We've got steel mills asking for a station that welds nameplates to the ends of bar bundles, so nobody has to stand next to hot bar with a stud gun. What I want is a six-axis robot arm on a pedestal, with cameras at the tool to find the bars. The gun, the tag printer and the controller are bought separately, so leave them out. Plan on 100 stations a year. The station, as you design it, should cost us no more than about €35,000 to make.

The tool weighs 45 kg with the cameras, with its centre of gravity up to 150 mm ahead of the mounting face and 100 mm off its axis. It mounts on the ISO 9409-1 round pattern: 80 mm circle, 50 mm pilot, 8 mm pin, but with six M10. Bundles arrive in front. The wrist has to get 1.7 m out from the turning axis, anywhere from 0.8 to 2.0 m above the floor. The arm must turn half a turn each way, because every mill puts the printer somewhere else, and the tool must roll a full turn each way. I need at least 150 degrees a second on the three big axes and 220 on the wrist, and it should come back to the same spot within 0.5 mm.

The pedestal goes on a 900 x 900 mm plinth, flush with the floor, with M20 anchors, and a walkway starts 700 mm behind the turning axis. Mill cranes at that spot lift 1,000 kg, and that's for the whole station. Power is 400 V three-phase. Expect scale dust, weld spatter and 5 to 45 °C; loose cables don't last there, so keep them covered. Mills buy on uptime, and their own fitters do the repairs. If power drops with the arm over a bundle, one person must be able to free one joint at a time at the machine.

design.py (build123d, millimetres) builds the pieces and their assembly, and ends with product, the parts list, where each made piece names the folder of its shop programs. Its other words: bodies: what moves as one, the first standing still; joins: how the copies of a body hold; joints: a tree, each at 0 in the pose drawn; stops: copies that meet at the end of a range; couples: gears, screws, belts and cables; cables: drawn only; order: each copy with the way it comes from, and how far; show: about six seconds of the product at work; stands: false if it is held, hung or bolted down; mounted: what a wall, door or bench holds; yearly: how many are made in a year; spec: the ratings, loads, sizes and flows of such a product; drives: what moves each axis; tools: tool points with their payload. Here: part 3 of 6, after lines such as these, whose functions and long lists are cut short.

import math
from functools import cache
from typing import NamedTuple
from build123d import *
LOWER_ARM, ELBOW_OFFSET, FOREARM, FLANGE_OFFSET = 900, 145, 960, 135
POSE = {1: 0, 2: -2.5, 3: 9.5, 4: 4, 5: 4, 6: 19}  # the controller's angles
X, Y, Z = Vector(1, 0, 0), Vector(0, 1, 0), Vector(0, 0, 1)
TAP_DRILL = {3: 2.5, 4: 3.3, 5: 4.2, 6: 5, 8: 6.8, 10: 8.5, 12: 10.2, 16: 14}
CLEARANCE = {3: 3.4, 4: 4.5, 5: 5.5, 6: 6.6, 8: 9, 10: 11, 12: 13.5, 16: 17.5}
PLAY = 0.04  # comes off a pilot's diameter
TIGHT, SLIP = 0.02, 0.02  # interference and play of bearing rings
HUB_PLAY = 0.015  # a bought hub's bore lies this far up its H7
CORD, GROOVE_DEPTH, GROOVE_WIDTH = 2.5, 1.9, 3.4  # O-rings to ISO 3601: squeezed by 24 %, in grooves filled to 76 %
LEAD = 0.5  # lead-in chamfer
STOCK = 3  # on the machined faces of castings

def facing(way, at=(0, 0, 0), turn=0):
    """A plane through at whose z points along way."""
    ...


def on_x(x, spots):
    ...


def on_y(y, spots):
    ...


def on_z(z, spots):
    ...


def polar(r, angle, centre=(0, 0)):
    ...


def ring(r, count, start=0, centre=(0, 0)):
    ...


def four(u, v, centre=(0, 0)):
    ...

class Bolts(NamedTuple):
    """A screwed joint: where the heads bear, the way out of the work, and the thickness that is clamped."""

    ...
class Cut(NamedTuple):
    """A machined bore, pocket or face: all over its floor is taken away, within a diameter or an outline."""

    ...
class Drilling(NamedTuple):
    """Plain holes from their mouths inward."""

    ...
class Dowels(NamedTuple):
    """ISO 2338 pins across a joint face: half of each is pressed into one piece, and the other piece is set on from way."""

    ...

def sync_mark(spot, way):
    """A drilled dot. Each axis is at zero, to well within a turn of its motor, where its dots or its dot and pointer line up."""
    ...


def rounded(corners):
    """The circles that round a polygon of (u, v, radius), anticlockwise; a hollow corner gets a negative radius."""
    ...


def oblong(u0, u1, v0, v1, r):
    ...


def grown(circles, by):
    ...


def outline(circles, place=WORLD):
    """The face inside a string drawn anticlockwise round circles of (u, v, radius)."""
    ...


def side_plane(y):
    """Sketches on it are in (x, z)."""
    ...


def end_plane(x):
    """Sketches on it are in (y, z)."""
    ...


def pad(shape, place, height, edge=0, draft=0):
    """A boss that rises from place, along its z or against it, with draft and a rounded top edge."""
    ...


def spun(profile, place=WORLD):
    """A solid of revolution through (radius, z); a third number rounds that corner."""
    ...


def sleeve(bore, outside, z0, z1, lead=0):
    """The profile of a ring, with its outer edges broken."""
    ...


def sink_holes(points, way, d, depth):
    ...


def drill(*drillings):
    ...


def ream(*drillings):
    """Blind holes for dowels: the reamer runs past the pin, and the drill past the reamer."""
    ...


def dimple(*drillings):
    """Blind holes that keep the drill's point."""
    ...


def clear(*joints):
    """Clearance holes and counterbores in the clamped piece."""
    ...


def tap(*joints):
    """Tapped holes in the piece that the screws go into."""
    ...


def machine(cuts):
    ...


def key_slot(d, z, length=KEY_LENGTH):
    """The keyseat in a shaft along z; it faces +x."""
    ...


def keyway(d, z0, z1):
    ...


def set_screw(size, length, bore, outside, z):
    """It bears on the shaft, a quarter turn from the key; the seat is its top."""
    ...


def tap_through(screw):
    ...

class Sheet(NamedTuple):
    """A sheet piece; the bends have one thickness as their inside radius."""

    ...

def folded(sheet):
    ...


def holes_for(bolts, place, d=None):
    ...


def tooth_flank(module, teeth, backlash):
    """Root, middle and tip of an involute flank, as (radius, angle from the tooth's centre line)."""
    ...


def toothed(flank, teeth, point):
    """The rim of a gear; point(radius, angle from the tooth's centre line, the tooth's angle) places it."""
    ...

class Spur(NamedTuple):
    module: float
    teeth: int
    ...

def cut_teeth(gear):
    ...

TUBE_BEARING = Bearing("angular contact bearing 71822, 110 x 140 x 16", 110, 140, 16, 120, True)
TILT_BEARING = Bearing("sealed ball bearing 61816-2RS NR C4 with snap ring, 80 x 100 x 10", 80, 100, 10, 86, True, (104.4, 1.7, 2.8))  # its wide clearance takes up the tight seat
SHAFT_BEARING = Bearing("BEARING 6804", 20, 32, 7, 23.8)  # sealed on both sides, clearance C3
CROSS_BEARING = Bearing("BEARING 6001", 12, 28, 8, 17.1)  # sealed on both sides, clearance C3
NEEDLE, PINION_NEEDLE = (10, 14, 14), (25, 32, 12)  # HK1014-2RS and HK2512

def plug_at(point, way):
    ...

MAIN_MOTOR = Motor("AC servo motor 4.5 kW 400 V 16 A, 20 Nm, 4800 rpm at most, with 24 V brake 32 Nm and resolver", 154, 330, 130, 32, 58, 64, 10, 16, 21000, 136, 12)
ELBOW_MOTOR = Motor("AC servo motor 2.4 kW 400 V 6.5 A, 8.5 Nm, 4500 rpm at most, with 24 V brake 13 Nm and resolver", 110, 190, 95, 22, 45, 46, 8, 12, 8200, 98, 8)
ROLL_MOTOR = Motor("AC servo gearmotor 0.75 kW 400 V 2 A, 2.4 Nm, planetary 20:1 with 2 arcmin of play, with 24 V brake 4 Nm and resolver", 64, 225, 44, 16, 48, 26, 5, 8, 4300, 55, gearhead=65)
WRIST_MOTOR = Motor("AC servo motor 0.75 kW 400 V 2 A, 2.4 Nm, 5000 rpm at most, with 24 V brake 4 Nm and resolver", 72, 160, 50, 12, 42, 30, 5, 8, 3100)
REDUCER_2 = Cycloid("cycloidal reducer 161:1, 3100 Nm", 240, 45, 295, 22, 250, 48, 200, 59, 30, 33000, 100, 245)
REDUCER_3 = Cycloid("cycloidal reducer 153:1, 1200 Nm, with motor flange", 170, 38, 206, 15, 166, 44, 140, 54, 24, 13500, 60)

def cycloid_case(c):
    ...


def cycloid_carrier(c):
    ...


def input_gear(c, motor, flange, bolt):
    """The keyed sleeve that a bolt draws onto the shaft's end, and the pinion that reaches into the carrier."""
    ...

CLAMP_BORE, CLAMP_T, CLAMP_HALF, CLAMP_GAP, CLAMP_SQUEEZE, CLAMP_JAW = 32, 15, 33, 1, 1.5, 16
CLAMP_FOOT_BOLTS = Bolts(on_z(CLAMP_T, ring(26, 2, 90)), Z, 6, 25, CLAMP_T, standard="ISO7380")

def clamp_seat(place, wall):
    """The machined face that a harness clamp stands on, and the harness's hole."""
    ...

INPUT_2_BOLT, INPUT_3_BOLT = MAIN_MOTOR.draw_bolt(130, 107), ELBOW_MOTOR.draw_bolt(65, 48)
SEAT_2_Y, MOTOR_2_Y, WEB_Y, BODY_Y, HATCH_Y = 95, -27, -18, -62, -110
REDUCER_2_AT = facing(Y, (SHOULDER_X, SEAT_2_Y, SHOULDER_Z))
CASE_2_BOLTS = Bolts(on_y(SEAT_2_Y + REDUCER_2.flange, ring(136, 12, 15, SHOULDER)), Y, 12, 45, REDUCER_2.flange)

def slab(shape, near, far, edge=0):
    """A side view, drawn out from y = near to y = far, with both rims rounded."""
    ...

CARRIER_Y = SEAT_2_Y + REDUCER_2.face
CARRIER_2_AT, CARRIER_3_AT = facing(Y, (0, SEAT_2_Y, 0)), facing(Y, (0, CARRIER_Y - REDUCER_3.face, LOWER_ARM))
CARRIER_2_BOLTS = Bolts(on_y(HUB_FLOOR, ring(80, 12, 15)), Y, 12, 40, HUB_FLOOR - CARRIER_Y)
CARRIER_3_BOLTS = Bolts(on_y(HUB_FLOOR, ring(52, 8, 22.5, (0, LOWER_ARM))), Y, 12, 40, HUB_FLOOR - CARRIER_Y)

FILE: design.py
@cache
def make_grommet(hole, wall):
    r, lip = hole / 2, 3 if hole > 30 else 1
    with BuildPart() as grommet:
        add(spun([(r - 3, -2), (r + lip, -2), (r + lip, 0), (r, 0), (r, wall), (r + lip, wall), (r + lip, wall + 2), (r - 3, wall + 2)]))
    return grommet.part


@cache
def make_cable_entry(hole, wall, cables, squeeze=0, neck=0):
    """A split rubber insert that grips each cable of (u, v, diameter); a harness clamp closes on its neck."""
    r, top = (hole + squeeze) / 2, wall + neck
    lip = [((hole + CLAMP_SQUEEZE) / 2, wall), ((hole + CLAMP_SQUEEZE) / 2, top), (r + 3, top), (r + 3, top + 2)] if neck else [(r + 1, top), (r + 1, top + 2)]
    with BuildPart() as entry:
        add(spun([(0, -2), (r + 1, -2), (r + 1, 0), (r, 0), (r, wall), *lip, (0, top + 2)]))
        for u, v, d in cables:
            sink_holes(on_z(top + 2, [(u, v)]), Z, d, top + 4)
    return entry.part


def make_case_2():
    with BuildPart() as case:
        add(cycloid_case(REDUCER_2))
        clear(CASE_2_BOLTS.within(REDUCER_2_AT))
    return case.part


def make_carrier_2():
    with BuildPart() as carrier:
        add(cycloid_carrier(REDUCER_2))
        tap(CARRIER_2_BOLTS.within(CARRIER_2_AT))
    return carrier.part


def make_input_2():
    return input_gear(REDUCER_2, MAIN_MOTOR, MOTOR_2_Y - SEAT_2_Y, INPUT_2_BOLT)


# ---------------------------------------------------------------- elbow: axis 3 at the origin, the forearm toward -x
SEAT_3_Y, MOTOR_3_Y, ELBOW_FAR, ELBOW_NEAR, ELBOW_FRONT, ELBOW_TOP = CARRIER_Y - REDUCER_3.face, 45, 115, -140, -185, 291
ELBOW_WALL, COVER_WALL, FRONT_WALL = 7, 6, 18
REDUCER_3_AT, MOTOR_3_AT = facing(Y, (0, SEAT_3_Y, 0)), facing(Y, (0, MOTOR_3_Y, 0), 90)
CASE_3_BOLTS = Bolts(on_y(SEAT_3_Y + REDUCER_3.flange, ring(94, 12, 23)), Y, 8, 30, REDUCER_3.flange)
MOTOR_3_BOLTS = ELBOW_MOTOR.bolts(MOTOR_3_AT, 25)
DRAIN_3 = plug_at((68, MOTOR_3_Y, 0), -Y)  # lowest with the forearm upright, and the filler with it hanging
SEAM_WAY = Vector(1, -1, 0).normalized()
SEAM = Plane((21, -21, 0), (1, 1, 0), SEAM_WAY).location
COVER_SPOTS = [(-150, 245), (-9, 283), (154, 248), (163, 107), (110, -39), (-19, -102), (-168, -116), (-186, 76)]
COVER_BOLTS = Bolts(tuple((SEAM * Pos(u, v, 12)).position for u, v in COVER_SPOTS), SEAM_WAY, 6, 25, 12)
POCKET_D, COVER_BOSS_D = 26, 35
POCKET_WAYS = (170, 90, 35, 0, None, 275, 230, 180)  # the screws' pockets run out to the rim, but for one
NEAR_FACET = ((0, ELBOW_NEAR + 2, 262), (0, -186, -58), (1, ELBOW_NEAR + 2, 262))
BOX_FACETS = [  # three points of each face, anticlockwise from outside
    NEAR_FACET, ((-106, 0, 0), (-106, 0, 1), (-106, 1, 0)), ((0, ELBOW_FAR, 0), (0, ELBOW_FAR, 1), (1, ELBOW_FAR, 0)),
    ((0, 0, ELBOW_TOP), (1, 0, ELBOW_TOP), (0, 1, ELBOW_TOP)), ((0, 0, 48), (0, 1, 48), (1, 0, 48)),
    ((-100, -139, 258), (120, -141, 242), (-100, -104, ELBOW_TOP)), ((0, ELBOW_FAR, 260), (0, 83, ELBOW_TOP), (1, ELBOW_FAR, 260)),
    ((169, 0, 152), (169, 1, 152), (148, 0, 266)), ((170, 0, 78), (170, 1, 78), (169, 0, 152)), ((148, 0, 266), (148, 1, 266), (116, 0, ELBOW_TOP)),
    ((148, -163, 93), (169, -112, 152), (124, -141, 238)), ((170, 0, 78), (148, 0, 48), (170, 1, 78)), ((0, -163, 92), (0, -124, 48), (1, -163, 92)),
]
BULGE_FACETS = [
    NEAR_FACET, ((0, 100, 0), (0, 100, 1), (1, 100, 0)), ((0, 0, 128), (1, 0, 128), (0, 1, 128)), ((0, 0, -138), (0, 1, -138), (1, 0, -138)),
    ((104, 0, 0), (128, 100, 0), (119, 0, 100)), ((58, -184, -47), (-86, -132, -138), (94, 51, -90)), ((-134, 0, 64), (-134, 1, 64), (-124, 0, -130)),
    ((-133, -156, 64), (-68, -190, -88), (-110, -166, 77)), ((-68, -190, -88), (-112, -154, -132), (-10, -187, -68)),
    ((-134, 0, 66), (-100, 0, 114), (-134, 1, 66)),
]
FRONT_SHAPE = rounded([(ELBOW_NEAR + 3, -12, 30), (ELBOW_FAR - 2, -12, 30), (ELBOW_FAR - 2, 259, 12), (82, ELBOW_TOP - 2, 12), (-103, ELBOW_TOP - 2, 12), (ELBOW_NEAR + 3, 257, 12)])
ELBOW_BARREL_R = 126
SIDE_BOSS_AT, SIDE_BOSS_D, SIDE_BOSS_H = [side_plane(ELBOW_NEAR + 4) * Pos(-126, z) for z in (141, 238)], 30, 9  # cored out from inside
AXIS_4 = (0, ELBOW_OFFSET)
# They are hobbed last, from steel tempered to 340 HB, so that no quench distorts the flanks; an eccentric sleeve sets their play, 0.9 arcmin at the joint.
GEAR_4, PINION_4 = Spur(2, 75, 0, 24, 0.01), Spur(2, 18, 0, 26, 0.01)
MOTOR_4_SPOT = (0, ELBOW_OFFSET + GEAR_4.module * (GEAR_4.teeth + PINION_4.teeth) / 2)
MOTOR_PLATE_R, MOTOR_PLATE_T = 98, 12
MOTOR_PLATE_SHAPE = [(0, ELBOW_OFFSET, MOTOR_PLATE_R), (50, ELBOW_OFFSET + 97, -10), (32, MOTOR_4_SPOT[1] + 30, 8), (-32, MOTOR_4_SPOT[1] + 30, 8), (-50, ELBOW_OFFSET + 97, -10)]
NOSE_SPOTS = [(y * side, z) for y, z in ((92, 232), (92, 85), (48, 30)) for side in (-1, 1)]
NOSE_BOLTS = Bolts(on_x(ELBOW_FRONT - 20, NOSE_SPOTS), -X, 10, 35, 20)
NOSE_DOWELS = Dowels(on_x(ELBOW_FRONT, [(-80, 48), (68, 258)]), -X, 8, 20)
ELBOW_MARK = sync_mark((0, ELBOW_FAR - 8, -ELBOW_BARREL_R), -Z)
ELBOW_EXIT, ELBOW_EXIT_WALL = (-148, 236), ELBOW_WALL + 1  # of the harness, clear of the lower arm while the damper gives
ELBOW_CLAMP_AT = facing(Y, (ELBOW_EXIT[0], ELBOW_FAR, ELBOW_EXIT[1]))
ELBOW_CLAMP_BOLTS = CLAMP_FOOT_BOLTS.within(ELBOW_CLAMP_AT.inverse())
# Three webs and a thicker wall tie the front wall to the reducer's boss, so that the housing carries the forearm without its cover: 1.2 at the wrist under 1 kN sideways
WEB_T, WEB_START, WEB_FAR = 12, ELBOW_FRONT + 10, ELBOW_FAR - 3
ELBOW_WEBS = {-7: [(-118, -135), (-64, -20), (-64, WEB_FAR)], 38: [(-124, -135), (-78, -20), (-78, WEB_FAR)], 82: [(-120, 50), (-70, 72), (-20, 72), (-20, WEB_FAR)]}
OUTLET_SPOT = (-148, 182)  # of the cameras' line
OUTLET_HOLE = Drilling(on_y(ELBOW_FAR - 2, [OUTLET_SPOT]), Y, 12.5, ELBOW_WALL)
ELBOW_FAR_SIDE = {
    "seat of reducer 3": Cut(REDUCER_3_AT, REDUCER_3.rim + 2, ELBOW_FAR + 1 - SEAT_3_Y),
    "pilot of reducer 3": Cut(REDUCER_3_AT * Pos(0, 0, -60), REDUCER_3.spigot, 60, fit=60),
    **clamp_seat(ELBOW_CLAMP_AT, ELBOW_EXIT_WALL),
}
ELBOW_FRONT_SIDE = {"seat of the nose": Cut(facing(-X, (ELBOW_FRONT, 0, ELBOW_OFFSET)), oblong(-112, 112, -146, 140, 11), STOCK)}


def faceted(facets, inset, edge):
    """The body that these faces bound, each moved in by inset, with rounded edges."""
    with BuildPart() as part:
        Box(900, 900, 900)
        for a, b, c in facets:
            out = (Vector(b) - Vector(a)).cross(Vector(c) - Vector(a)).normalized()
            split(bisect_by=Plane(Vector(a) - out * inset, z_dir=out), keep=Keep.BOTTOM)
        if edge:
            fillet(part.edges(), edge)
    return part.part


def screw_pocket(d, out):
    return d if out is None else [(0, 0, d / 2), (*polar(50, out), d / 2 + 9)]


def bulge_blend():
    """It rounds the hollow edge where the bulge's back meets the underside of the box."""
    near, far = Vector(82, -121, 48), Vector(131, 82, 48)
    along = (far - near).normalized()
    place = Plane(near, along.cross(Z), -along).location
    lean = polar(30, -99)
    with BuildPart() as blend:
        extrude(outline(rounded([(0, 0, 16), (22, 0, 0), (22, 3, 0), (-3, 3, 0), (lean[0] - 3, lean[1], 0), (*lean, 0)]), place), (far - near).length, dir=along)
        extrude(outline(oblong(0, 144, near.Y + 1, far.Y, 0)), 60, dir=Z, mode=Mode.INTERSECT)
    return blend.part


@cache
def elbow_skin():
    """Housing and cover as one body."""
    with BuildPart() as skin:
        add(faceted(BOX_FACETS, 0, 6))
        add(faceted(BULGE_FACETS, 0, 12))
        add(bulge_blend())
        add(pad(FRONT_SHAPE, end_plane(-100), ELBOW_FRONT + 102, 5))
        add(pad(oblong(-108, 108, 10, 286, 36), end_plane(ELBOW_FRONT + 4), -4 - STOCK))
        add(pad(2 * ELBOW_BARREL_R, facing(Y, (0, 88, 0)), ELBOW_FAR + 1 - 88, 5))
    return skin.part


@cache
def elbow_room():
    with BuildPart() as room:
        add(faceted(BOX_FACETS, COVER_WALL, 0))
        add(faceted(BULGE_FACETS, COVER_WALL, 6))
        extrude(outline(grown(FRONT_SHAPE, 1 - ELBOW_WALL), end_plane(ELBOW_FRONT + FRONT_WALL)), 75, dir=X)
        add(pad(216, facing(Y, (0, 70, 0)), 60), mode=Mode.SUBTRACT)
        for z, edge in ELBOW_WEBS.items():
            add(pad(rounded([(x, y, 0) for x, y in ((WEB_START, edge[0][1]), *edge, (WEB_START, WEB_FAR))]), Pos(0, 0, z), WEB_T), mode=Mode.SUBTRACT)
        add(slab(oblong(WEB_START, -60, 0, 90, 0), 94, WEB_FAR), mode=Mode.SUBTRACT)
        add([pad(14, facing(Y, p), -19, 2) for p in ELBOW_CLAMP_BOLTS.mouths], mode=Mode.SUBTRACT)
        for (u, v), out in zip(COVER_SPOTS, POCKET_WAYS):
            add(pad(screw_pocket(COVER_BOSS_D, out), SEAM * Pos(u, v, 0), 150), mode=Mode.SUBTRACT)
            add(pad(24, SEAM * Pos(u, v, 0), -24, 4), mode=Mode.SUBTRACT)
        extrude(outline(grown(MOTOR_PLATE_SHAPE, 3), end_plane(ELBOW_FRONT - 30)), 30 + FRONT_WALL + 2, dir=X)
        add(spun([(0, 40), (REDUCER_3.spigot / 2 - STOCK, 40), (REDUCER_3.spigot / 2 - STOCK, SEAT_3_Y + STOCK), (REDUCER_3.rim / 2 - 2, SEAT_3_Y + STOCK), (REDUCER_3.rim / 2 - 2, ELBOW_FAR + 30), (0, ELBOW_FAR + 30)], facing(Y)))
        add(pad(CLAMP_BORE - 2 * STOCK, facing(Y, (ELBOW_EXIT[0], 90, ELBOW_EXIT[1])), 50))
        for place in SIDE_BOSS_AT:
            add(pad(SIDE_BOSS_D - 2 * COVER_WALL, place * Pos(0, 0, -COVER_WALL), SIDE_BOSS_H, 3))
    return room.part


def housing_skin(stock=0):
    with BuildPart() as skin:
        add(elbow_skin())
        split(bisect_by=Plane(SEAM * Pos(0, 0, stock)), keep=Keep.BOTTOM)
        for place in SIDE_BOSS_AT:
            add(pad(SIDE_BOSS_D, place, SIDE_BOSS_H, 2))
        add(pad(36, facing(-X, (-120, -138, -100)), 20, 3))
        add(pad(oblong(-34, 58, 58, 96, 6), Pos(0, 0, -100), -46, 3))
        add(pad(2 * CLAMP_HALF, ELBOW_CLAMP_AT * Pos(0, 0, STOCK), -STOCK - 14))
        add(pad(oblong(10, 34, 97, 113, 3), Pos(0, 0, -112), -66, 2))
        add(pad(rounded([(-178, 40, 8), (-148, 34, 8), (-86, 121, 8), (-104, 149, 8)]), side_plane(ELBOW_FAR - 6), -37, 3))  # it meets the dampers just past the range
    return skin.part


def make_elbow_housing():
    with BuildPart() as housing:
        add(housing_skin())
        add(elbow_room(), mode=Mode.SUBTRACT)
        machine(ELBOW_FAR_SIDE | ELBOW_FRONT_SIDE)
        tap(CASE_3_BOLTS, NOSE_BOLTS, COVER_BOLTS, ELBOW_CLAMP_BOLTS)
        tap_through(ACCESS_PLUG)
        ream(NOSE_DOWELS.seats)
        drill(OUTLET_HOLE)
        dimple(ELBOW_MARK)
    return housing.part


def cover_skin(stock=0):
    """The cover lies on its seam."""
    with BuildPart() as skin:
        add(elbow_skin().moved(SEAM.inverse()))
        split(bisect_by=Plane.XY.offset(-stock), keep=Keep.TOP)
        for p, out in zip(COVER_BOLTS.within(SEAM).seats, POCKET_WAYS):
            add(pad(screw_pocket(POCKET_D, out), Pos(p + Z * 160), -160, 2), mode=Mode.SUBTRACT)
    return skin.part


def cover_room():
    return elbow_room().moved(SEAM.inverse())


def make_elbow_cover():
    with BuildPart() as cover:
        add(cover_skin())
        add(cover_room(), mode=Mode.SUBTRACT)
        clear(COVER_BOLTS.within(SEAM))
    return cover.part


def make_case_3():
    back, face = -REDUCER_3.back, MOTOR_3_Y - SEAT_3_Y
    with BuildPart() as case:
        add(cycloid_case(REDUCER_3))
        add(spun([(ELBOW_MOTOR.pilot / 2, face), (80, face), (80, back), (ELBOW_MOTOR.pilot / 2, back)]))
        clear(CASE_3_BOLTS.within(REDUCER_3_AT))
        tap(MOTOR_3_BOLTS.within(REDUCER_3_AT), DRAIN_3.within(REDUCER_3_AT))
    return case.part


def make_carrier_3():
    with BuildPart() as carrier:
        add(cycloid_carrier(REDUCER_3))
        add(spun(sleeve(0, ELBOW_MOTOR.shaft + 20, -REDUCER_3.back, 4)), mode=Mode.SUBTRACT)
        tap(CARRIER_3_BOLTS.within(CARRIER_3_AT))
    return carrier.part


def make_input_3():
    return input_gear(REDUCER_3, ELBOW_MOTOR, MOTOR_3_Y - SEAT_3_Y, INPUT_3_BOLT)


# ---------------------------------------------------------------- axis 4 and the drives under the cover
NOSE_R, NOSE_BOX, NOSE_END, GEAR_ROOM = 98, 58, 188, 41  # measured forward from the housing's face
NOSE_AT = facing(-X, (ELBOW_FRONT, 0, ELBOW_OFFSET))
NOSE_SHAPE = rounded([(105, 130, 14), (-105, 130, 14), (-105, -112, 12), (-72, -140, 12), (72, -140, 12), (105, -112, 12)])
TUBE_START, TUBE_SHIM = 43, (110.2, 118, 1.5)  # the shim is ground to suit, and sets the preload of both bearings
REAR_BEARING, FRONT_BEARING, TUBE_SEAL = TUBE_START + TUBE_SHIM[2], NOSE_END - 31, (120, TUBE_BEARING.outside, 12)
PINION_4_SPOT = (0, ELBOW_OFFSET - MOTOR_4_SPOT[1])
MOTOR_FACE = ELBOW_FRONT + MOTOR_PLATE_T
MOTOR_PLATE_AT = end_plane(ELBOW_FRONT)
MOTOR_PLATE_BOLTS = Bolts(on_x(MOTOR_FACE, [polar(90, a, AXIS_4) for a in (50, 130, 195, 240, 300, 345)]), X, 6, 25, MOTOR_PLATE_T)
MOTOR_PLATE_DOWELS = Dowels(on_x(ELBOW_FRONT, [polar(90, a, AXIS_4) for a in (15, 165)]), X, 6, 20)  # they fix the mesh of axis 4, and centre the shaft seal
MOTOR_4_AT = facing(-X, (MOTOR_FACE, *MOTOR_4_SPOT), 180)
MOTOR_4_BOLTS = ROLL_MOTOR.bolts(MOTOR_4_AT, 16)
GEAR_4_X = ELBOW_FRONT - TUBE_START + 30
PINION_4_TURN = 90 - 360 / PINION_4.teeth * (0.5 - (POSE[4] - 90) * GEAR_4.teeth / 360)  # so that the teeth mesh
PINION_4_AT, ROTOR_4_AT = (facing(-X, (x, *MOTOR_4_SPOT), PINION_4_TURN) for x in (GEAR_4_X + 1, MOTOR_FACE))
PINION_4_HUB, PINION_4_END = 10, 43  # past its teeth it runs in a needle bearing, which takes two thirds of the tooth force
# One sleeve holds that bearing and the motor's pilot. Turned 30 degrees either way by its two pin holes, it moves the pinion 0.15; a set screw locks it
PINION_SLEEVE_D, PINION_SLEEVE_NOSE, PINION_THROW, PINION_WINDOW = 52, 39, 0.3, 4
PINION_ROOM, PINION_SEAT, PINION_SLEEVE_BORE = 43, 55, 39  # where the sleeve's shoulder, its nose and its large bore end
PINION_NEEDLE_END = 52  # the needle bearing is pressed home on a shoulder, 2 from the pinion's face
PINION_SLEEVE_SPOT = (PINION_THROW, PINION_4_SPOT[1])
PINION_SLEEVE_AT = NOSE_AT * Pos(*PINION_SLEEVE_SPOT)
PINION_SLEEVE_SCREW = Bolts((Vector(ELBOW_FRONT + MOTOR_PLATE_T / 2, PINION_THROW, MOTOR_4_SPOT[1] + (PINION_SLEEVE_D - PLAY) / 2 + 10),), Z, 5, 10, -2, standard="ISO4026")
ACCESS_PLUG = Bolts(on_z(ELBOW_TOP - 3.5, [(p.X, p.Y) for p in PINION_SLEEVE_SCREW.seats]), Z, 5, 8, -1.5, standard="ISO4026")  # a key reaches that set screw through the housing's top
ACCESS_WALL = 10  # over the motor plate's window
PINION_4_SCREW = set_screw(5, 6, ROLL_MOTOR.shaft, 30, -PINION_4_HUB / 2)
NOSE_PLUG = plug_at((0, 127.5, 20), Y)  # the drain, and the filler with the upper arm turned over
NOSE_RELIEF = plug_at((42, -137, 20), -Y)
POST_LENGTH, POST_D, POST_SPIGOT = {-1: 40, 1: 55}, 16, (12, 3)  # near and far
BELT_PLATE_T, WASHER_6 = 10, (6.4, 12, 1.6)
BELT_ANGLE, BELT_SLACK = 15, 1.5  # each wrist motor slides this far both ways along its belt
BELT_FACE = {side: MOTOR_FACE + length + BELT_PLATE_T for side, length in POST_LENGTH.items()}
BELT_PLATE_AT = {side: end_plane(face - BELT_PLATE_T) for side, face in BELT_FACE.items()}
ELBOW_BELT = 70  # between centres, HTD 280-5M
MOTOR_5_SPOT, MOTOR_6_SPOT = polar(ELBOW_BELT, 180 - BELT_ANGLE, AXIS_4), polar(ELBOW_BELT, BELT_ANGLE, AXIS_4)
MOTOR_5_AT, MOTOR_6_AT = facing(-X, (BELT_FACE[-1], *MOTOR_5_SPOT), -90), facing(-X, (BELT_FACE[1], *MOTOR_6_SPOT), -90)
MOTOR_5_BOLTS, MOTOR_6_BOLTS = (WRIST_MOTOR.bolts(place, 16) for place in (MOTOR_5_AT, MOTOR_6_AT))
POST_SPOTS = {side: [(side * y, ELBOW_OFFSET + z) for y, z in ((20, 43), (26, -36), (60, -36))] for side in (-1, 1)}
# Each post is pressed into the motor plate with sealant, and screwed to it from the oil side. Both its threads are blind, so a belt is set without opening the bath.
POST_BOLTS = {side: Bolts(on_x(face + WASHER_6[2], POST_SPOTS[side]), X, 6, 25, BELT_PLATE_T + WASHER_6[2]) for side, face in BELT_FACE.items()}
POST_FOOT = POST_SPIGOT[1] - 0.2
POST_FOOT_BOLTS = Bolts(on_x(ELBOW_FRONT, POST_SPOTS[-1] + POST_SPOTS[1]), -X, 6, 20, MOTOR_PLATE_T - POST_FOOT)
SHAFT_SEAL = (20, 32, 7)
MOTOR_PLATE = Sheet(MOTOR_PLATE_T, MOTOR_PLATE_SHAPE, ((*AXIS_4, 24), (*MOTOR_4_SPOT, PINION_SLEEVE_D - 4)))
MOTOR_PLATE_CUTS = {
    "seat of the pinion's sleeve": Cut(Pos(PINION_THROW, MOTOR_4_SPOT[1], 0), PINION_SLEEVE_D, MOTOR_PLATE_T, fit=MOTOR_PLATE_T),
    "seat of the shaft seal": Cut(Pos(*AXIS_4, MOTOR_PLATE_T - SHAFT_SEAL[2]), SHAFT_SEAL[1], SHAFT_SEAL[2], fit=SHAFT_SEAL[2]),
    **{f"seat of post {k}": Cut(Pos(*spot, MOTOR_PLATE_T - POST_SPIGOT[1]), POST_SPIGOT[0], POST_SPIGOT[1], fit=POST_SPIGOT[1]) for k, spot in enumerate(POST_SPOTS[-1] + POST_SPOTS[1], 1)},
}
MOTOR_PLATE_DOWEL_HOLES = Drilling(on_z(MOTOR_PLATE_T, [(p.Y, p.Z) for p in MOTOR_PLATE_DOWELS.spots]), Z, MOTOR_PLATE_DOWELS.d, MOTOR_PLATE_T)
WRIST_MOTORS = {-1: (MOTOR_5_SPOT, MOTOR_5_BOLTS), 1: (MOTOR_6_SPOT, MOTOR_6_BOLTS)}  # near and far
BELT_PLATE_CORNERS = [(104, 55, 6), (10, 55, 6), (10, 33, 6), (28, 20, 12), (28, -16, 12), (15, -28, 6), (15, -46, 6), (80, -46, 8), (104, -19, 6)]  # cut back round the shafts' pulleys
NOSE_REAR = {
    "rear face": Cut(facing(-Z), oblong(-112, 112, -137, 147, 11), STOCK),
    "room of the gear": Cut(facing(-Z, (0, 0, GEAR_ROOM)), GEAR_4.tip + 8, GEAR_ROOM),
    "room of the pinion's sleeve": Cut(facing(-Z, (*PINION_SLEEVE_SPOT, PINION_ROOM)), PINION_SLEEVE_D + 1, PINION_ROOM),
    "seat of the pinion's sleeve": Cut(facing(-Z, (*PINION_SLEEVE_SPOT, PINION_SEAT + LEAD)), PINION_SLEEVE_NOSE, PINION_SEAT + LEAD - PINION_ROOM, fit=PINION_SEAT + LEAD - PINION_ROOM),
    "seat of the rear bearing": Cut(facing(-Z, (0, 0, REAR_BEARING + TUBE_BEARING.width)), TUBE_BEARING.seat, REAR_BEARING + TUBE_BEARING.width - GEAR_ROOM, fit=REAR_BEARING + TUBE_BEARING.width - GEAR_ROOM),
}
NOSE_PLUGS = (NOSE_PLUG, NOSE_RELIEF)
NOSE_SIDES = {f"seat of plug {k + 1}": Cut(facing(plug.way, plug.seats[0]), 24, STOCK) for k, plug in enumerate(NOSE_PLUGS)}
NOSE_OIL_WAYS = [Drilling(plug.seats, plug.way, TAP_DRILL[12], depth) for plug, depth in zip(NOSE_PLUGS, (50, 74))]
NOSE_MARK = sync_mark((74, 0, NOSE_END), Z)
NOSE_FRONT = {
    "front face": Cut(Pos(0, 0, NOSE_END), 2 * NOSE_R - 10, STOCK),
    "seat of the front bearing and the seal": Cut(Pos(0, 0, FRONT_BEARING), TUBE_BEARING.seat, NOSE_END - FRONT_BEARING, fit=NOSE_END - FRONT_BEARING),
}


@cache
def nose_skin():
    with BuildPart() as nose:
        add(pad(NOSE_SHAPE, Pos(0, 0, -STOCK), NOSE_BOX + STOCK, 4, 1.2))
        add(spun([(0, NOSE_BOX - 5), (NOSE_R + 1, NOSE_BOX - 5), (NOSE_R - 3, NOSE_END - 1, 16), (78, NOSE_END - 1), (77, NOSE_END + STOCK), (0, NOSE_END + STOCK)]))
        add(pad(PINION_SLEEVE_D, Pos(*PINION_4_SPOT, NOSE_BOX - 1), 5, 2))
        for p in NOSE_BOLTS.within(NOSE_AT).seats:
            out = Vector(math.copysign(60, p.X), 0) if abs(p.X) > 60 else Vector(0, 60)
            extrude(outline([(p.X, p.Y, 13), (p.X + out.X, p.Y + out.Y, 30)], Pos(0, 0, p.Z)), NOSE_BOX - p.Z + 1, dir=Z, mode=Mode.SUBTRACT)
    return nose.part


@cache
def nose_room():
    seat, shoulder, wide = TUBE_BEARING.outside / 2 - STOCK, 64, NOSE_R - 11
    rear = REAR_BEARING + TUBE_BEARING.width
    return spun([(0, -30), (GEAR_4.tip / 2 + 1, -30), (GEAR_4.tip / 2 + 1, GEAR_ROOM - STOCK), (seat, GEAR_ROOM - STOCK), (seat, rear - STOCK), (shoulder, rear - STOCK), (shoulder, rear + 10), (wide, rear + 22, 12), (wide - 2, FRONT_BEARING - 14, 12), (shoulder, FRONT_BEARING - 8), (shoulder, FRONT_BEARING + STOCK), (seat, FRONT_BEARING + STOCK), (seat, NOSE_END + 30), (0, NOSE_END + 30)])


def make_nose():
    with BuildPart() as nose:
        add(nose_skin())
        add(nose_room(), mode=Mode.SUBTRACT)
        machine(NOSE_REAR | NOSE_FRONT | NOSE_SIDES)
        clear(NOSE_BOLTS.within(NOSE_AT))
        tap(MOTOR_PLATE_BOLTS.within(NOSE_AT), *NOSE_PLUGS)
        drill(*NOSE_OIL_WAYS)
        ream(NOSE_DOWELS.sockets.within(NOSE_AT), MOTOR_PLATE_DOWELS.seats.within(NOSE_AT))
        dimple(NOSE_MARK)
    return nose.part


def make_motor_plate():
    with BuildPart() as plate:
        add(folded(MOTOR_PLATE))
        machine(MOTOR_PLATE_CUTS)
        clear(MOTOR_PLATE_BOLTS.within(MOTOR_PLATE_AT), POST_FOOT_BOLTS.within(MOTOR_PLATE_AT))
        tap(MOTOR_4_BOLTS.within(MOTOR_PLATE_AT))
        tap_through(PINION_SLEEVE_SCREW.within(MOTOR_PLATE_AT))
        drill(MOTOR_PLATE_DOWEL_HOLES)
    return plate.part


PINION_SLEEVE = [(0, 0.1 - MOTOR_PLATE_T), *sleeve(0, PINION_SLEEVE_D - PLAY, 0.1 - MOTOR_PLATE_T, PINION_ROOM, LEAD)[1:-1], ((PINION_SLEEVE_NOSE - PLAY) / 2, PINION_ROOM), *sleeve(0, PINION_SLEEVE_NOSE - PLAY, PINION_ROOM, PINION_SEAT, LEAD)[3:]]
PINION_SLEEVE_BORES = {
    "pilot of motor 4": Cut(facing(-Z, (-PINION_THROW, 0, PINION_SLEEVE_BORE)), ROLL_MOTOR.pilot, PINION_SLEEVE_BORE + MOTOR_PLATE_T, fit=PINION_SLEEVE_BORE - PINION_SLEEVE[0][1]),
    "seat of the needle bearing": Cut(facing(-Z, (-PINION_THROW, 0, PINION_NEEDLE_END)), PINION_NEEDLE[1] - 2 * TIGHT, PINION_NEEDLE_END - PINION_SLEEVE_BORE, fit=PINION_NEEDLE_END - PINION_SLEEVE_BORE),
    "room of the journal": Cut(facing(-Z, (-PINION_THROW, 0, PINION_SEAT + 1)), PINION_NEEDLE[0] + 2, PINION_SEAT + 1 - PINION_NEEDLE_END),
}
PINION_SLEEVE_SIDE = {"window of the gear": Cut(facing(Y, (0, PINION_WINDOW, 0)), oblong(-36, 36, -PINION_SLEEVE_BORE, -11, 9), PINION_SLEEVE_D / 2)}
PINION_SLEEVE_HOLES = Drilling(on_z(PINION_SLEEVE[0][1], ring(24.1, 2, 90)), -Z, 2, 4)


def make_pinion_sleeve():
    with BuildPart() as part:
        add(spun(PINION_SLEEVE))
        machine(PINION_SLEEVE_BORES | PINION_SLEEVE_SIDE)
        dimple(PINION_SLEEVE_HOLES)
    return part.part


def belt_plate_blank(side):
    spot, _ = WRIST_MOTORS[side]
    return Sheet(BELT_PLATE_T, rounded([(side * y, ELBOW_OFFSET + z, r) for y, z, r in BELT_PLATE_CORNERS[::side]]), ((*spot, WRIST_MOTOR.pilot - 4),))


def belt_plate_cuts(side):
    spot, _ = WRIST_MOTORS[side]
    slot = [(-BELT_SLACK, 0, CLEARANCE[6] / 2), (BELT_SLACK, 0, CLEARANCE[6] / 2)]
    slots = {f"slot {k + 1}": Cut(Pos(*post, 0) * Rot(0, 0, side * BELT_ANGLE), slot, BELT_PLATE_T) for k, post in enumerate(POST_SPOTS[side])}
    return {"pilot of the motor": Cut(Pos(*spot, 0), WRIST_MOTOR.pilot, BELT_PLATE_T, fit=BELT_PLATE_T)}, slots


def make_belt_plate(side):
    with BuildPart() as plate:
        add(folded(belt_plate_blank(side)))
        for cuts in belt_plate_cuts(side):
            machine(cuts)
        tap(WRIST_MOTORS[side][1].within(BELT_PLATE_AT[side]))
    return plate.part


def post_profile(side):
    spigot = (POST_SPIGOT[0] + TIGHT) / 2
    return [(0, -POST_FOOT), (spigot - 0.3, -POST_FOOT), (spigot, 0.3 - POST_FOOT), (spigot, 0), *sleeve(0, POST_D, 0, POST_LENGTH[side], 0.3)[1:]]


def post_threads(side):
    top, foot = POST_BOLTS[side], POST_FOOT_BOLTS
    return top._replace(seats=(Z * (POST_LENGTH[side] + top.grip),), way=Z), foot._replace(seats=(-Z * MOTOR_PLATE_T,), way=-Z)


def make_post(side):
    with BuildPart() as post:
        add(spun(post_profile(side)))
        tap(*post_threads(side))
    return post.part


# ---------------------------------------------------------------- forearm: the wrist centre at the origin, the elbow toward +x
WRIST_BACK, WRIST_NEAR, WRIST_FAR, WRIST_HALF, FORK_HALF = 204, -105, 85, 72, 59  # the cast cheeks clear the tilt body by 5.5
TUBE_END = FOREARM + ELBOW_FRONT - TUBE_START
TUBE_AT = facing(-X, (TUBE_END, 0, 0))
TUBE_LENGTH, TUBE_PILOT, TUBE_MOUTH, FLARE_T = TUBE_END - WRIST_BACK, 70, 72, 14
GEAR_4_AT = facing(-X, (FOREARM + GEAR_4_X, 0, 0))
GEAR_4_HUB = FOREARM + GEAR_4_X - TUBE_END
GEAR_4_BOLTS = Bolts(on_x(FOREARM + GEAR_4_X - 9, ring(46, 8, 22.5)), X, 8, 35, GEAR_4_HUB - 9, 9)
WRIST_MID = (WRIST_NEAR + WRIST_FAR) / 2
WRIST_BOLTS = Bolts(on_x(WRIST_BACK + FLARE_T, four(72, 60, (WRIST_MID, 0)) + four(24, 60, (WRIST_MID, 0))), X, 8, 30, FLARE_T)
MITRE_TEETH, MITRE_MODULE, MITRE_BACK, MITRE_TOE = 24, 2, 38, 19
CROSS_5, CROSS_6 = 167.5, 110  # between centres, HTD 480-5M and 365-5M
PULLEY_TEETH, PULLEY_D, BELT_T = 28, 43.4, 1.7  # HTD 5M; the belts are drawn without their teeth, which stand 2.1 further in
WIDE_PULLEY, PULLEY_WIDTH, BELT_MARGIN = 20, 14, 2.5  # for the belts of axis 5, 15 wide, and those of axis 6, 9 wide
INNER_PULLEY, OUTER_PULLEY = 91, 107
THRUST_BEARING, END_PLAY = (10.04, 18, 5.5), 0.1  # at both ends of the outer shaft; the inner shaft's pulley sets the play
PULLEY_5_X = BELT_FACE[-1] - WRIST_MOTOR.shaft_length  # a belt passes between the pulleys and the motor plate
PULLEY_6_X = PULLEY_5_X + WIDE_PULLEY + END_PLAY + THRUST_BEARING[2]
IDLER_D, IDLER_HUB, IDLER_WIDTH = 46, 24, 18  # they run on the belts' backs, and so are larger than the pulleys
IDLER_THROW, IDLER_TURN = 6, 30  # a third of a turn of the eccentric takes up 4 of belt
IDLERS = {5: (52, -28.1, OUTER_PULLEY + 1), 6: (50, 30.5, INNER_PULLEY + PULLEY_WIDTH - IDLER_WIDTH)}
OUTER_SHAFT_AT, INNER_SHAFT_AT = facing(X, (CROSS_5, 0, 0)), facing(X, (CROSS_6, 0, 0))
HALF_TOOTH = 180 / MITRE_TEETH
CROSS_5_AT, CROSS_6_AT, SLEEVE_6_AT = (facing(Y, (x, 0, 0), HALF_TOOTH) for x in (CROSS_5, CROSS_6, 0))
THROUGH_AT, INPUT_6_AT = facing(Y), facing(-X)
IDLER_AT = {n: THROUGH_AT * Pos(x, y, z) * Rot(0, 0, math.copysign(IDLER_TURN, y)) for n, (x, y, z) in IDLERS.items()}
IDLER_BOLTS = {n: Bolts((Vector(IDLER_THROW, 0, IDLER_WIDTH),), Z, 5, length, IDLERS[n][2] + IDLER_WIDTH - WRIST_FAR, standard="ISO7380").within(IDLER_AT[n].inverse()) for n, length in ((5, 50), (6, 30))}
SHAFT_D, SHAFT_BORE = 23, 13
JOURNAL = FRONT_BEARING - TUBE_START
FRONT_SEAT = TUBE_END - CROSS_5 - MITRE_BACK
TUBE_SEAL_LAND = JOURNAL + TUBE_BEARING.width
JOURNAL_R = TUBE_BEARING.journal / 2

TUBE_OUTSIDE = [(JOURNAL_R - 1, 0), (JOURNAL_R, 1), (JOURNAL_R, TUBE_BEARING.width + 2), (54.5, TUBE_BEARING.width + 4), (54.5, JOURNAL - 4), (JOURNAL_R, JOURNAL - 2), (JOURNAL_R, TUBE_SEAL_LAND), (59, TUBE_SEAL_LAND), (TUBE_SEAL[0] / 2, TUBE_SEAL_LAND + 2), (TUBE_SEAL[0] / 2, TUBE_SEAL_LAND + 19)]
TUBE_FLAT, TUBE_WALL = 49, 8  # from the middle to the flat on each side
TUBE_MARK = sync_mark((59.5, 0, TUBE_SEAL_LAND + 27), X)
TUBE_REAR = {
    "end face": Cut(facing(-Z), 126, STOCK),
    "pilot of the gear": Cut(facing(-Z, (0, 0, 8)), TUBE_MOUTH, 8, fit=8),
}
TUBE_FRONT = {
    "top of the pilot": Cut(Pos(0, 0, TUBE_LENGTH + 5), TUBE_PILOT + 12, STOCK),
    "face of the flange": Cut(Pos(0, 0, TUBE_LENGTH), 252, 5 + STOCK, TUBE_PILOT - PLAY, 5),
    "room of the mitre gear": Cut(Pos(0, 0, FRONT_SEAT), 40, TUBE_LENGTH + 5 - FRONT_SEAT),
    "seat of the shaft bearing": Cut(Pos(0, 0, FRONT_SEAT - SHAFT_BEARING.width), SHAFT_BEARING.seat, SHAFT_BEARING.width, fit=SHAFT_BEARING.width),
}


def flare(width, height, r, shift, z):
    return outline(oblong(shift - width / 2, shift + width / 2, -height / 2, height / 2, r), Pos(0, 0, z))


def flatten_sides(half, start):
    """Each flat runs out toward the elbow in a scallop."""
    for turn in (0, 180):
        scallop = rounded([(half, start, 20), (half + 30, start - 36, 0), (half + 30, TUBE_LENGTH, 0), (half, TUBE_LENGTH, 0)])
        extrude(outline(scallop, Rot(0, 0, turn) * side_plane(0)), 70, both=True, mode=Mode.SUBTRACT)


@cache
def tube_skin():
    land, flange, wide = TUBE_SEAL_LAND + 19, TUBE_LENGTH - FLARE_T, WRIST_FAR - WRIST_NEAR - 6
    with BuildPart() as tube:
        add(spun([(0, -STOCK), (TUBE_BEARING.bore / 2 + STOCK, -STOCK), (TUBE_BEARING.bore / 2 + STOCK, TUBE_SEAL_LAND - 6), (TUBE_SEAL[0] / 2 + STOCK, TUBE_SEAL_LAND - STOCK), (TUBE_SEAL[0] / 2 + STOCK, land - 2), (59.5, land + 1), (59.5, land + 48, 20), (57.5, land + 58, 20), (55.5, flange - 20), (0, flange - 20)]))
        flatten_sides(TUBE_FLAT, land + 60)
        loft([flare(2 * TUBE_FLAT - 2, 106, TUBE_FLAT - 2, 0, flange - 76), flare(122, 114, 52, -2, flange - 44), flare(156, 130, 42, -7, flange - 17), flare(wide - 2, 2 * WRIST_HALF - 2, 23, WRIST_MID, flange + 1)])
        extrude(flare(wide, 2 * WRIST_HALF, 22, WRIST_MID, flange), FLARE_T + STOCK)
        add(pad(TUBE_PILOT + 2 * STOCK, Pos(0, 0, TUBE_LENGTH), 5 + STOCK))
        for p in WRIST_BOLTS.within(TUBE_AT).seats:
            extrude(outline([(p.X, p.Y, 8.5), (p.X, p.Y + math.copysign(30, p.Y), 12)], Pos(0, 0, p.Z)), 44, dir=-Z, mode=Mode.SUBTRACT)
    return tube.part


@cache
def tube_room():
    mouth, wall = TUBE_MOUTH / 2 - STOCK, TUBE_LENGTH - 18
    with BuildPart() as room:
        add(spun([(0, -40), (mouth, -40), (mouth, 26), (47, 44, 10), (48, wall - 90), (44, wall - 50), (44, wall, 8), (13.5, wall), (13.5, TUBE_LENGTH + 40), (0, TUBE_LENGTH + 40)]))
        flatten_sides(TUBE_FLAT - TUBE_WALL, TUBE_SEAL_LAND + 74)
    return room.part


def make_forearm_tube():
    with BuildPart() as tube:
        add(tube_skin())
        add(tube_room(), mode=Mode.SUBTRACT)
        add(spun([(TUBE_OUTSIDE[0][0], -STOCK), (70, -STOCK), (70, TUBE_OUTSIDE[-1][1] + 4), (TUBE_OUTSIDE[-1][0], TUBE_OUTSIDE[-1][1] + 4), *TUBE_OUTSIDE[-2::-1]]), mode=Mode.SUBTRACT)
        machine(TUBE_REAR | TUBE_FRONT)
        tap(GEAR_4_BOLTS.within(TUBE_AT))
        clear(WRIST_BOLTS.within(TUBE_AT))
        dimple(TUBE_MARK)
    return tube.part


SEAT_R, GEAR_4_SEAT, FLOAT = SHAFT_BEARING.seat / 2, SHAFT_SEAL[2] + SHAFT_BEARING.width + 0.6, 0.3  # the outer shaft's rear bearing floats this far both ways
GEAR_4_BLANK = [(SEAT_R + LEAD, 0), (GEAR_4.tip / 2, 0), (GEAR_4.tip / 2, GEAR_4.z1), (59, GEAR_4.z1), (59, GEAR_4_HUB), ((TUBE_MOUTH - PLAY) / 2, GEAR_4_HUB), ((TUBE_MOUTH - PLAY) / 2, GEAR_4_HUB + 5), (TUBE_MOUTH / 2 - 1, GEAR_4_HUB + 6), (13.5, GEAR_4_HUB + 6), (13.5, GEAR_4_SEAT), (SEAT_R, GEAR_4_SEAT), (SEAT_R, LEAD)]
PINION_4_BLANK = [(ROLL_MOTOR.shaft / 2 + LEAD, -PINION_4_HUB), (15, -PINION_4_HUB), (15, 0), (PINION_4.tip / 2, 0), (PINION_4.tip / 2, PINION_4.z1), (PINION_NEEDLE[0] / 2, PINION_4.z1),
                  (PINION_NEEDLE[0] / 2, PINION_4_END - 1), (PINION_NEEDLE[0] / 2 - 1, PINION_4_END), (ROLL_MOTOR.shaft / 2, PINION_4_END), (ROLL_MOTOR.shaft / 2, LEAD - PINION_4_HUB)]


def make_gear_4():
    with BuildPart() as gear:
        add(spun(GEAR_4_BLANK))
        cut_teeth(GEAR_4)
        clear(GEAR_4_BOLTS.within(GEAR_4_AT))
    return gear.part


def make_pinion_4():
    with BuildPart() as pinion:
        add(spun(PINION_4_BLANK))
        cut_teeth(PINION_4)
        keyway(ROLL_MOTOR.shaft, -PINION_4_HUB, PINION_4_END)
        tap_through(PINION_4_SCREW)
    return pinion.part


class Shaft(NamedTuple):
    profile: list
    keys: tuple  # (diameter, z)

    @property
    def start(self):
        return min(z for _, z in self.profile)

    @property
    def end(self):
        return max(z for _, z in self.profile)

    @property
    def cuts(self):
        return {f"keyseat {k + 1}": key_slot(d, z) for k, (d, z) in enumerate(self.keys)}


def stepped(d, z0, z1, collar=None):
    """The outside of a shaft with chamfered ends; collar is (diameter, from, to)."""
    r = d / 2
    middle = [(r, collar[1]), (collar[0] / 2, collar[1]), (collar[0] / 2, collar[2]), (r, collar[2])] if collar else []
    return [(r - LEAD, z0), (r, z0 + LEAD), *middle, (r, z1 - LEAD), (r - LEAD, z1)]


def solid_shaft(d, z0, z1, collar=None):
    return [(0, z0), *stepped(d, z0, z1, collar), (0, z1)]


MITRE_KEY = (MITRE_TOE + MITRE_BACK) / 2
OUTER_START, OUTER_END = CROSS_6 + MITRE_BACK + THRUST_BEARING[2] + END_PLAY - CROSS_5, FOREARM + PULLEY_5_X + WIDE_PULLEY - CROSS_5
OUTER_REAR_BEARING = FOREARM + GEAR_4_X - GEAR_4_SEAT + FLOAT - CROSS_5
INNER_END = FOREARM + PULLEY_6_X + PULLEY_WIDTH - CROSS_6
NEEDLE_R, BORE_R = (NEEDLE[1] - TIGHT) / 2, SHAFT_BORE / 2
# The outer shaft is pressed together from two halves round a third needle bearing. That lifts the inner shaft's first critical speed
# to 11 000 rpm, against 4020 at work; the joint holds 70 Nm, against 6.4 at the peak
SPLICE, SPLICE_R, SPLICE_LENGTH, SPLICE_TIGHT = 345, 9, 24, 0.03
MIDDLE_NEEDLE, SPIGOT_R = SPLICE - SPLICE_LENGTH - LEAD - NEEDLE[2], SPLICE_R + SPLICE_TIGHT / 2
OUTER_OUTSIDE = stepped(SHAFT_BEARING.journal, OUTER_START, OUTER_END, (SHAFT_D, MITRE_BACK + SHAFT_BEARING.width, OUTER_REAR_BEARING))
OUTER_SHAFT = Shaft([(NEEDLE_R, OUTER_START), *OUTER_OUTSIDE[:4], (SHAFT_D / 2, SPLICE), (SPLICE_R + LEAD, SPLICE), (SPLICE_R, SPLICE - LEAD), (SPLICE_R, MIDDLE_NEEDLE + NEEDLE[2]), (NEEDLE_R, MIDDLE_NEEDLE + NEEDLE[2]),
                     (NEEDLE_R, MIDDLE_NEEDLE), (BORE_R, MIDDLE_NEEDLE), (BORE_R, OUTER_START + NEEDLE[2]), (NEEDLE_R, OUTER_START + NEEDLE[2])], ((20, MITRE_KEY),))
OUTER_TAIL = Shaft([(BORE_R, SPLICE - SPLICE_LENGTH), *stepped(2 * SPIGOT_R, SPLICE - SPLICE_LENGTH, SPLICE)[:2], (SPIGOT_R, SPLICE), (SHAFT_D / 2, SPLICE), *OUTER_OUTSIDE[4:],
                    (NEEDLE_R, OUTER_END), (NEEDLE_R, OUTER_END - NEEDLE[2]), (BORE_R, OUTER_END - NEEDLE[2])], ((20, OUTER_END - WIDE_PULLEY / 2),))
INNER_SHAFT = Shaft(solid_shaft(10, MITRE_TOE, INNER_END + 2), ((10, MITRE_KEY), (10, INNER_END - PULLEY_WIDTH / 2)))
BLOCK_LOW, BLOCK_TOP = MITRE_BACK, WRIST_FAR + 5
CROSS_COLLAR = (16, BLOCK_LOW + CROSS_BEARING.width, BLOCK_TOP - CROSS_BEARING.width)
CROSS_SHAFT_5, CROSS_SHAFT_6 = (Shaft(solid_shaft(CROSS_BEARING.journal, MITRE_TOE, y + width + 1, CROSS_COLLAR), ((12, MITRE_KEY), (12, y + width / 2))) for y, width in ((OUTER_PULLEY, WIDE_PULLEY), (INNER_PULLEY, PULLEY_WIDTH)))
TILT_HALF, TILT_R, TRUNNION_END = 52, 58, WRIST_FAR + 1
SLEEVE_END = INNER_PULLEY + PULLEY_WIDTH + 1
CROSS_SLEEVE = Shaft([(5.5, MITRE_TOE), *stepped(SHAFT_BEARING.journal, MITRE_TOE, SLEEVE_END, (SHAFT_D, MITRE_BACK + SHAFT_BEARING.width, TRUNNION_END - SHAFT_BEARING.width)), (NEEDLE_R, SLEEVE_END), (NEEDLE_R, SLEEVE_END - NEEDLE[2]), (5.5, SLEEVE_END - NEEDLE[2])], ((20, MITRE_KEY), (20, INNER_PULLEY + PULLEY_WIDTH / 2)))
THROUGH_START, GENERATOR_5_KEY = -98, -88  # its end is pressed into the wave generator, down to a shoulder
THROUGH_SHAFT = Shaft(solid_shaft(10, THROUGH_START, OUTER_PULLEY + WIDE_PULLEY + 1), ((10, GENERATOR_5_KEY), (10, OUTER_PULLEY + WIDE_PULLEY / 2)))


def keyed_shaft(shaft):
    with BuildPart() as part:
        add(spun(shaft.profile))
        machine(shaft.cuts)
    return part.part


def make_outer_shaft():
    return keyed_shaft(OUTER_SHAFT)


def make_outer_tail():
    return keyed_shaft(OUTER_TAIL)


def make_inner_shaft():
    return keyed_shaft(INNER_SHAFT)


def make_cross_shaft_5():
    return keyed_shaft(CROSS_SHAFT_5)


def make_cross_shaft_6():
    return keyed_shaft(CROSS_SHAFT_6)


def make_cross_sleeve():
    return keyed_shaft(CROSS_SLEEVE)


def make_through_shaft():
    return keyed_shaft(THROUGH_SHAFT)


def mitre_screw(bore):
    return set_screw(4, 6, bore + HUB_PLAY, 32, MITRE_BACK - 5.5)


def pulley_screw(bore, width=PULLEY_WIDTH):
    return set_screw(4, 8, bore + HUB_PLAY, PULLEY_D, width / 2)


@cache
def make_mitre(bore):
    """The apex of its pitch cone is the origin."""
    hub = (bore + HUB_PLAY) / 2
    pitch, lean = MITRE_MODULE * MITRE_TEETH / 2, math.sqrt(0.5)
    flank = tooth_flank(MITRE_MODULE, MITRE_TEETH / lean, 0.1)
    rim = lambda z: Face(toothed(flank, MITRE_TEETH, lambda r, a, at: Vector(*polar(z * r * lean / (2 * pitch - r * lean), a / lean + at), z)))
    step = (SHAFT_BEARING.inner_ring if bore == 20 else CROSS_BEARING.inner_ring) / 2 - 0.1
    with BuildPart() as gear:
        loft([rim(15), rim(29)], ruled=True)
        add(spun([(hub, MITRE_TOE), (14.9, MITRE_TOE), (17.8, 16.1), (25.2, 22.8), (20.5, 27.5), (hub, 27.5)]), mode=Mode.INTERSECT)
        add(spun([(hub, 27), (16, 27), (16, MITRE_BACK - 1), (step, MITRE_BACK - 1), (step, MITRE_BACK), (hub, MITRE_BACK)]))
        keyway(bore, 15, MITRE_BACK)
        tap_through(mitre_screw(bore))
    return gear.part


@cache
def make_pulley(bore, width):
    """Only the one with the bore of 12 has flanges, so that each belt slips off its other pulley."""
    r, hub, flange = PULLEY_D / 2, (bore + HUB_PLAY) / 2, 1.5 * (bore == 12)
    with BuildPart() as pulley:
        add(spun(sleeve(2 * hub, PULLEY_D, 0, width)))
        with BuildSketch():
            with PolarLocations(r - 0.6, PULLEY_TEETH):
                Circle(1.55)
        extrude(amount=width, mode=Mode.SUBTRACT)
        if flange:
            add([spun(sleeve(2 * hub, PULLEY_D + 6, z, z + flange)) for z in (0, width - flange)])
        keyway(bore, 0, width)
        tap_through(pulley_screw(bore, width))
    return pulley.part


@cache
def make_belt(centres, pulley, idler=None):
    r = PULLEY_D / 2 + 0.03
    run = [(0, 0, r), (centres, 0, r)]
    if idler:
        run.insert(2 if idler[1] > 0 else 1, (*idler[:2], -IDLER_D / 2 - 0.03 - BELT_T))
    with BuildPart() as belt:
        place = Pos(0, 0, BELT_MARGIN)
        extrude(outline(grown(run, BELT_T), place) - outline(run, place), pulley - 2 * BELT_MARGIN, dir=Z)
    return belt.part


def make_idler_hub():
    """A pin in the small hole turns it about its screw."""
    with BuildPart() as hub:
        add(spun(sleeve(0, IDLER_HUB - 0.06, 0, IDLER_WIDTH, 0.3)))
        sink_holes(on_z(IDLER_WIDTH, [(IDLER_THROW, 0)]), Z, CLEARANCE[5], IDLER_WIDTH)
        sink_holes(on_z(IDLER_WIDTH, [(-IDLER_THROW, 0)]), Z, 4, 6)
    return hub.part


def make_idler_roller():
    with BuildPart() as roller:
        add(spun(sleeve(IDLER_HUB, IDLER_D, 0.5, IDLER_WIDTH - 0.5, 0.3)))
    return roller.part


# ---------------------------------------------------------------- wrist
CHEEK_R, FAR_CHEEK_R, CHEEK_END = 88, 70, 108
SEAT_5_Y, OUTPUT_5_Y, WAVE_5_BODY, WAVE_5_RIM, WAVE_5_OUTPUT, WAVE_FLANGE = -88, -50, 113, 138, 98, 10  # size 32
SEAT_6_X, OUTPUT_6_X, CYCLOID_6_BODY, CYCLOID_6_RIM, CYCLOID_6_OUTPUT = -80, -117, 84, 107, 68
REDUCER_5_AT, REDUCER_6_AT = facing(Y, (0, SEAT_5_Y, 0)), facing(-X, (SEAT_6_X, 0, 0))
CASE_5_BOLTS = Bolts(on_y(SEAT_5_Y - WAVE_FLANGE, ring(63, 8, 22.5)), -Y, 6, 25, WAVE_FLANGE)
CASE_6_BOLTS = Bolts(on_x(SEAT_6_X - WAVE_FLANGE, ring(48, 8, 22.5)), -X, 5, 20, WAVE_FLANGE)
OUTPUT_5_BOLTS = Bolts(on_y(TILT_HALF - 9, [polar(39, side * a) for a in (15, 62, 108) for side in (-1, 1)]), Y, 8, 110, TILT_HALF - 9 - OUTPUT_5_Y, 9)
TRUNNION_PILOT = 53
TRUNNION_RING, OUTPUT_5_RING, CASE_6_RING = 49, 56, 80  # O-rings that close the three openings of the tilt body
TRUNNION_RING_Z, CASE_6_RING_Z = 44, -10
CASE_5_END = -57
TRUNNION_BOLTS = Bolts(on_y(TRUNNION_END - 6, [polar(33, side * a) for a in (38.5, 140) for side in (-1, 1)]), Y, 5, 35, TRUNNION_END - 6 - TILT_HALF, 6)
CHEEK_SPOTS = [(91, side * 55) for side in (-1, 1)] + [polar(78, side * a) for a in (62, 108, 157) for side in (-1, 1)]
CHEEK_BOLTS = Bolts(on_y(WRIST_NEAR - 6, CHEEK_SPOTS), -Y, 6, 20, 6)
WRIST_CLAMP_HOLES = Drilling(tuple(CHEEK_BOLTS.mouths[4:]), -Y, TAP_DRILL[6], -FORK_HALF - WRIST_NEAR)  # four of their holes run through the cheek, for the fixture
WRIST_PLUG = plug_at((89, WRIST_NEAR - 11, 0), -Y)
CHEEK_AT, BELT_COVER_AT = side_plane(WRIST_NEAR), facing(Y, (0, WRIST_FAR, 0))
CHEEK_SHAPE = [(0, 0, CHEEK_R), (CHEEK_END - 14, 14 - WRIST_HALF, 14), (CHEEK_END - 14, WRIST_HALF - 14, 14)]
BLOCK_R = 27
BLOCK_SHAPE = [(CROSS_6, 0, BLOCK_R), (CROSS_5, 0, BLOCK_R)]
BLOCK_RING, BLOCK_LAND = 90, 5  # the block's flange squeezes an O-ring into a rebate round the pocket
BLOCK_BOLTS = Bolts(on_y(BLOCK_TOP, four(13, 37, (139, 0))), Y, 5, 16, BLOCK_TOP - WRIST_FAR)
BLOCK_LUGS = [(p.X, p.Z, 6) for p in BLOCK_BOLTS.seats]
BLOCK_FLANGE = [*BLOCK_LUGS[:2], (CROSS_6, 0, BLOCK_R + BLOCK_LAND), *BLOCK_LUGS[2:], (CROSS_5, 0, BLOCK_R + BLOCK_LAND)]
BELT_COVER_BOLTS = Bolts(on_y(WRIST_FAR + 6, [(-63, 0), (0, 63), (0, -63), (112, 63), (112, -63), (188, 46), (188, -46)]), Y, 5, 16, 6)
WRIST_O_RING = 76
CLIP_AT, CLIP_EYE, LINE_D, WRAP_T = Pos(160, 64, WRIST_HALF), (0, 12, 5.6), 6, 1  # the cameras' lead is clipped to the wrist, in its spatter-proof sleeve
CLIP_BOLT = Bolts(on_z(1.6, [(0, 0)]), Z, 5, 10, 1.6, standard="ISO7380").within(CLIP_AT.inverse())
MARK_SHAPE, MARK_T = oblong(114, 130, -19, 31, 5), 4
MARK_BOLTS = Bolts(on_y(WRIST_NEAR - MARK_T, [(122, 22), (122, -10)]), -Y, 4, 12, MARK_T, standard="ISO7380")
ZERO_MARK = Sheet(MARK_T, MARK_SHAPE, holes_for(MARK_BOLTS, CHEEK_AT))
WRIST_OIL_WAY = Drilling((Vector(WRIST_PLUG.seats[0].X, WRIST_NEAR, 0),), -Y, 12, 120)
WRIST_MARK, TILT_MARK = sync_mark((-FAR_CHEEK_R, FORK_HALF + 5, 0), -X), sync_mark((SEAT_6_X + 5, CYCLOID_6_RIM / 2, 0), Y)
GREASE_PLUG, TILT_VENT = GREASE_PLUGS = [Bolts((Vector(0, 0, side * (TILT_R - 1)),), Z * side, 8, 8, -1, standard="ISO4026") for side in (-1, 1)]  # filler and vent of the tilt body
GREASE_WAYS = [Drilling(plug.mouths, plug.way, TAP_DRILL[8], TILT_R - 20) for plug in GREASE_PLUGS]
WRIST_NEAR_SIDE = {
    "face of the near cheek": Cut(CHEEK_AT, oblong(-98, CHEEK_END + 60, -98, 98, 11), STOCK),
    "seat of reducer 5": Cut(side_plane(SEAT_5_Y), WAVE_5_RIM + 2, SEAT_5_Y - WRIST_NEAR),
    "pilot of reducer 5": Cut(side_plane(1 - FORK_HALF), WAVE_5_BODY, 1 - FORK_HALF - SEAT_5_Y, fit=1 - FORK_HALF - SEAT_5_Y),
}
WRIST_FAR_SIDE = {
    "face of the far cheek": Cut(BELT_COVER_AT, oblong(-78, WRIST_BACK + 10, -80, 80, 11), STOCK),
    "rough bore for the tilt bearing": Cut(facing(Y, (0, FORK_HALF - 1, 0)), TILT_BEARING.outside - 0.6, WRIST_FAR - FORK_HALF + 1),
    "pocket of the cross block": Cut(facing(Y, (0, 12, 0)), BLOCK_SHAPE, WRIST_FAR - 12, fit=WRIST_FAR - 12),
    "rebate of the block's O-ring": Cut(facing(Y, (0, WRIST_FAR - GROOVE_DEPTH, 0)), grown(BLOCK_SHAPE, GROOVE_WIDTH), GROOVE_DEPTH),
    "seat of the snap ring": Cut(facing(Y, (0, WRIST_FAR - TILT_BEARING.snap[2], 0)), 106, TILT_BEARING.snap[2]),
}
TILT_BEARING_SEAT = Drilling(on_y(FORK_HALF, [(0, 0)]), -Y, TILT_BEARING.seat, WRIST_FAR - FORK_HALF)  # bored through the pilot of reducer 5, in line with it
WRIST_REAR = {
    "rear face": Cut(end_plane(WRIST_BACK), oblong(WRIST_NEAR - 6, WRIST_FAR + 10, -80, 80, 11), STOCK),
    "pilot of the tube": Cut(end_plane(WRIST_BACK - 6), TUBE_PILOT, 6, fit=6),
    "groove of the O-ring": Cut(end_plane(WRIST_BACK - GROOVE_DEPTH), WRIST_O_RING - 0.2 + 2 * GROOVE_WIDTH, GROOVE_DEPTH, WRIST_O_RING - 0.2),
}
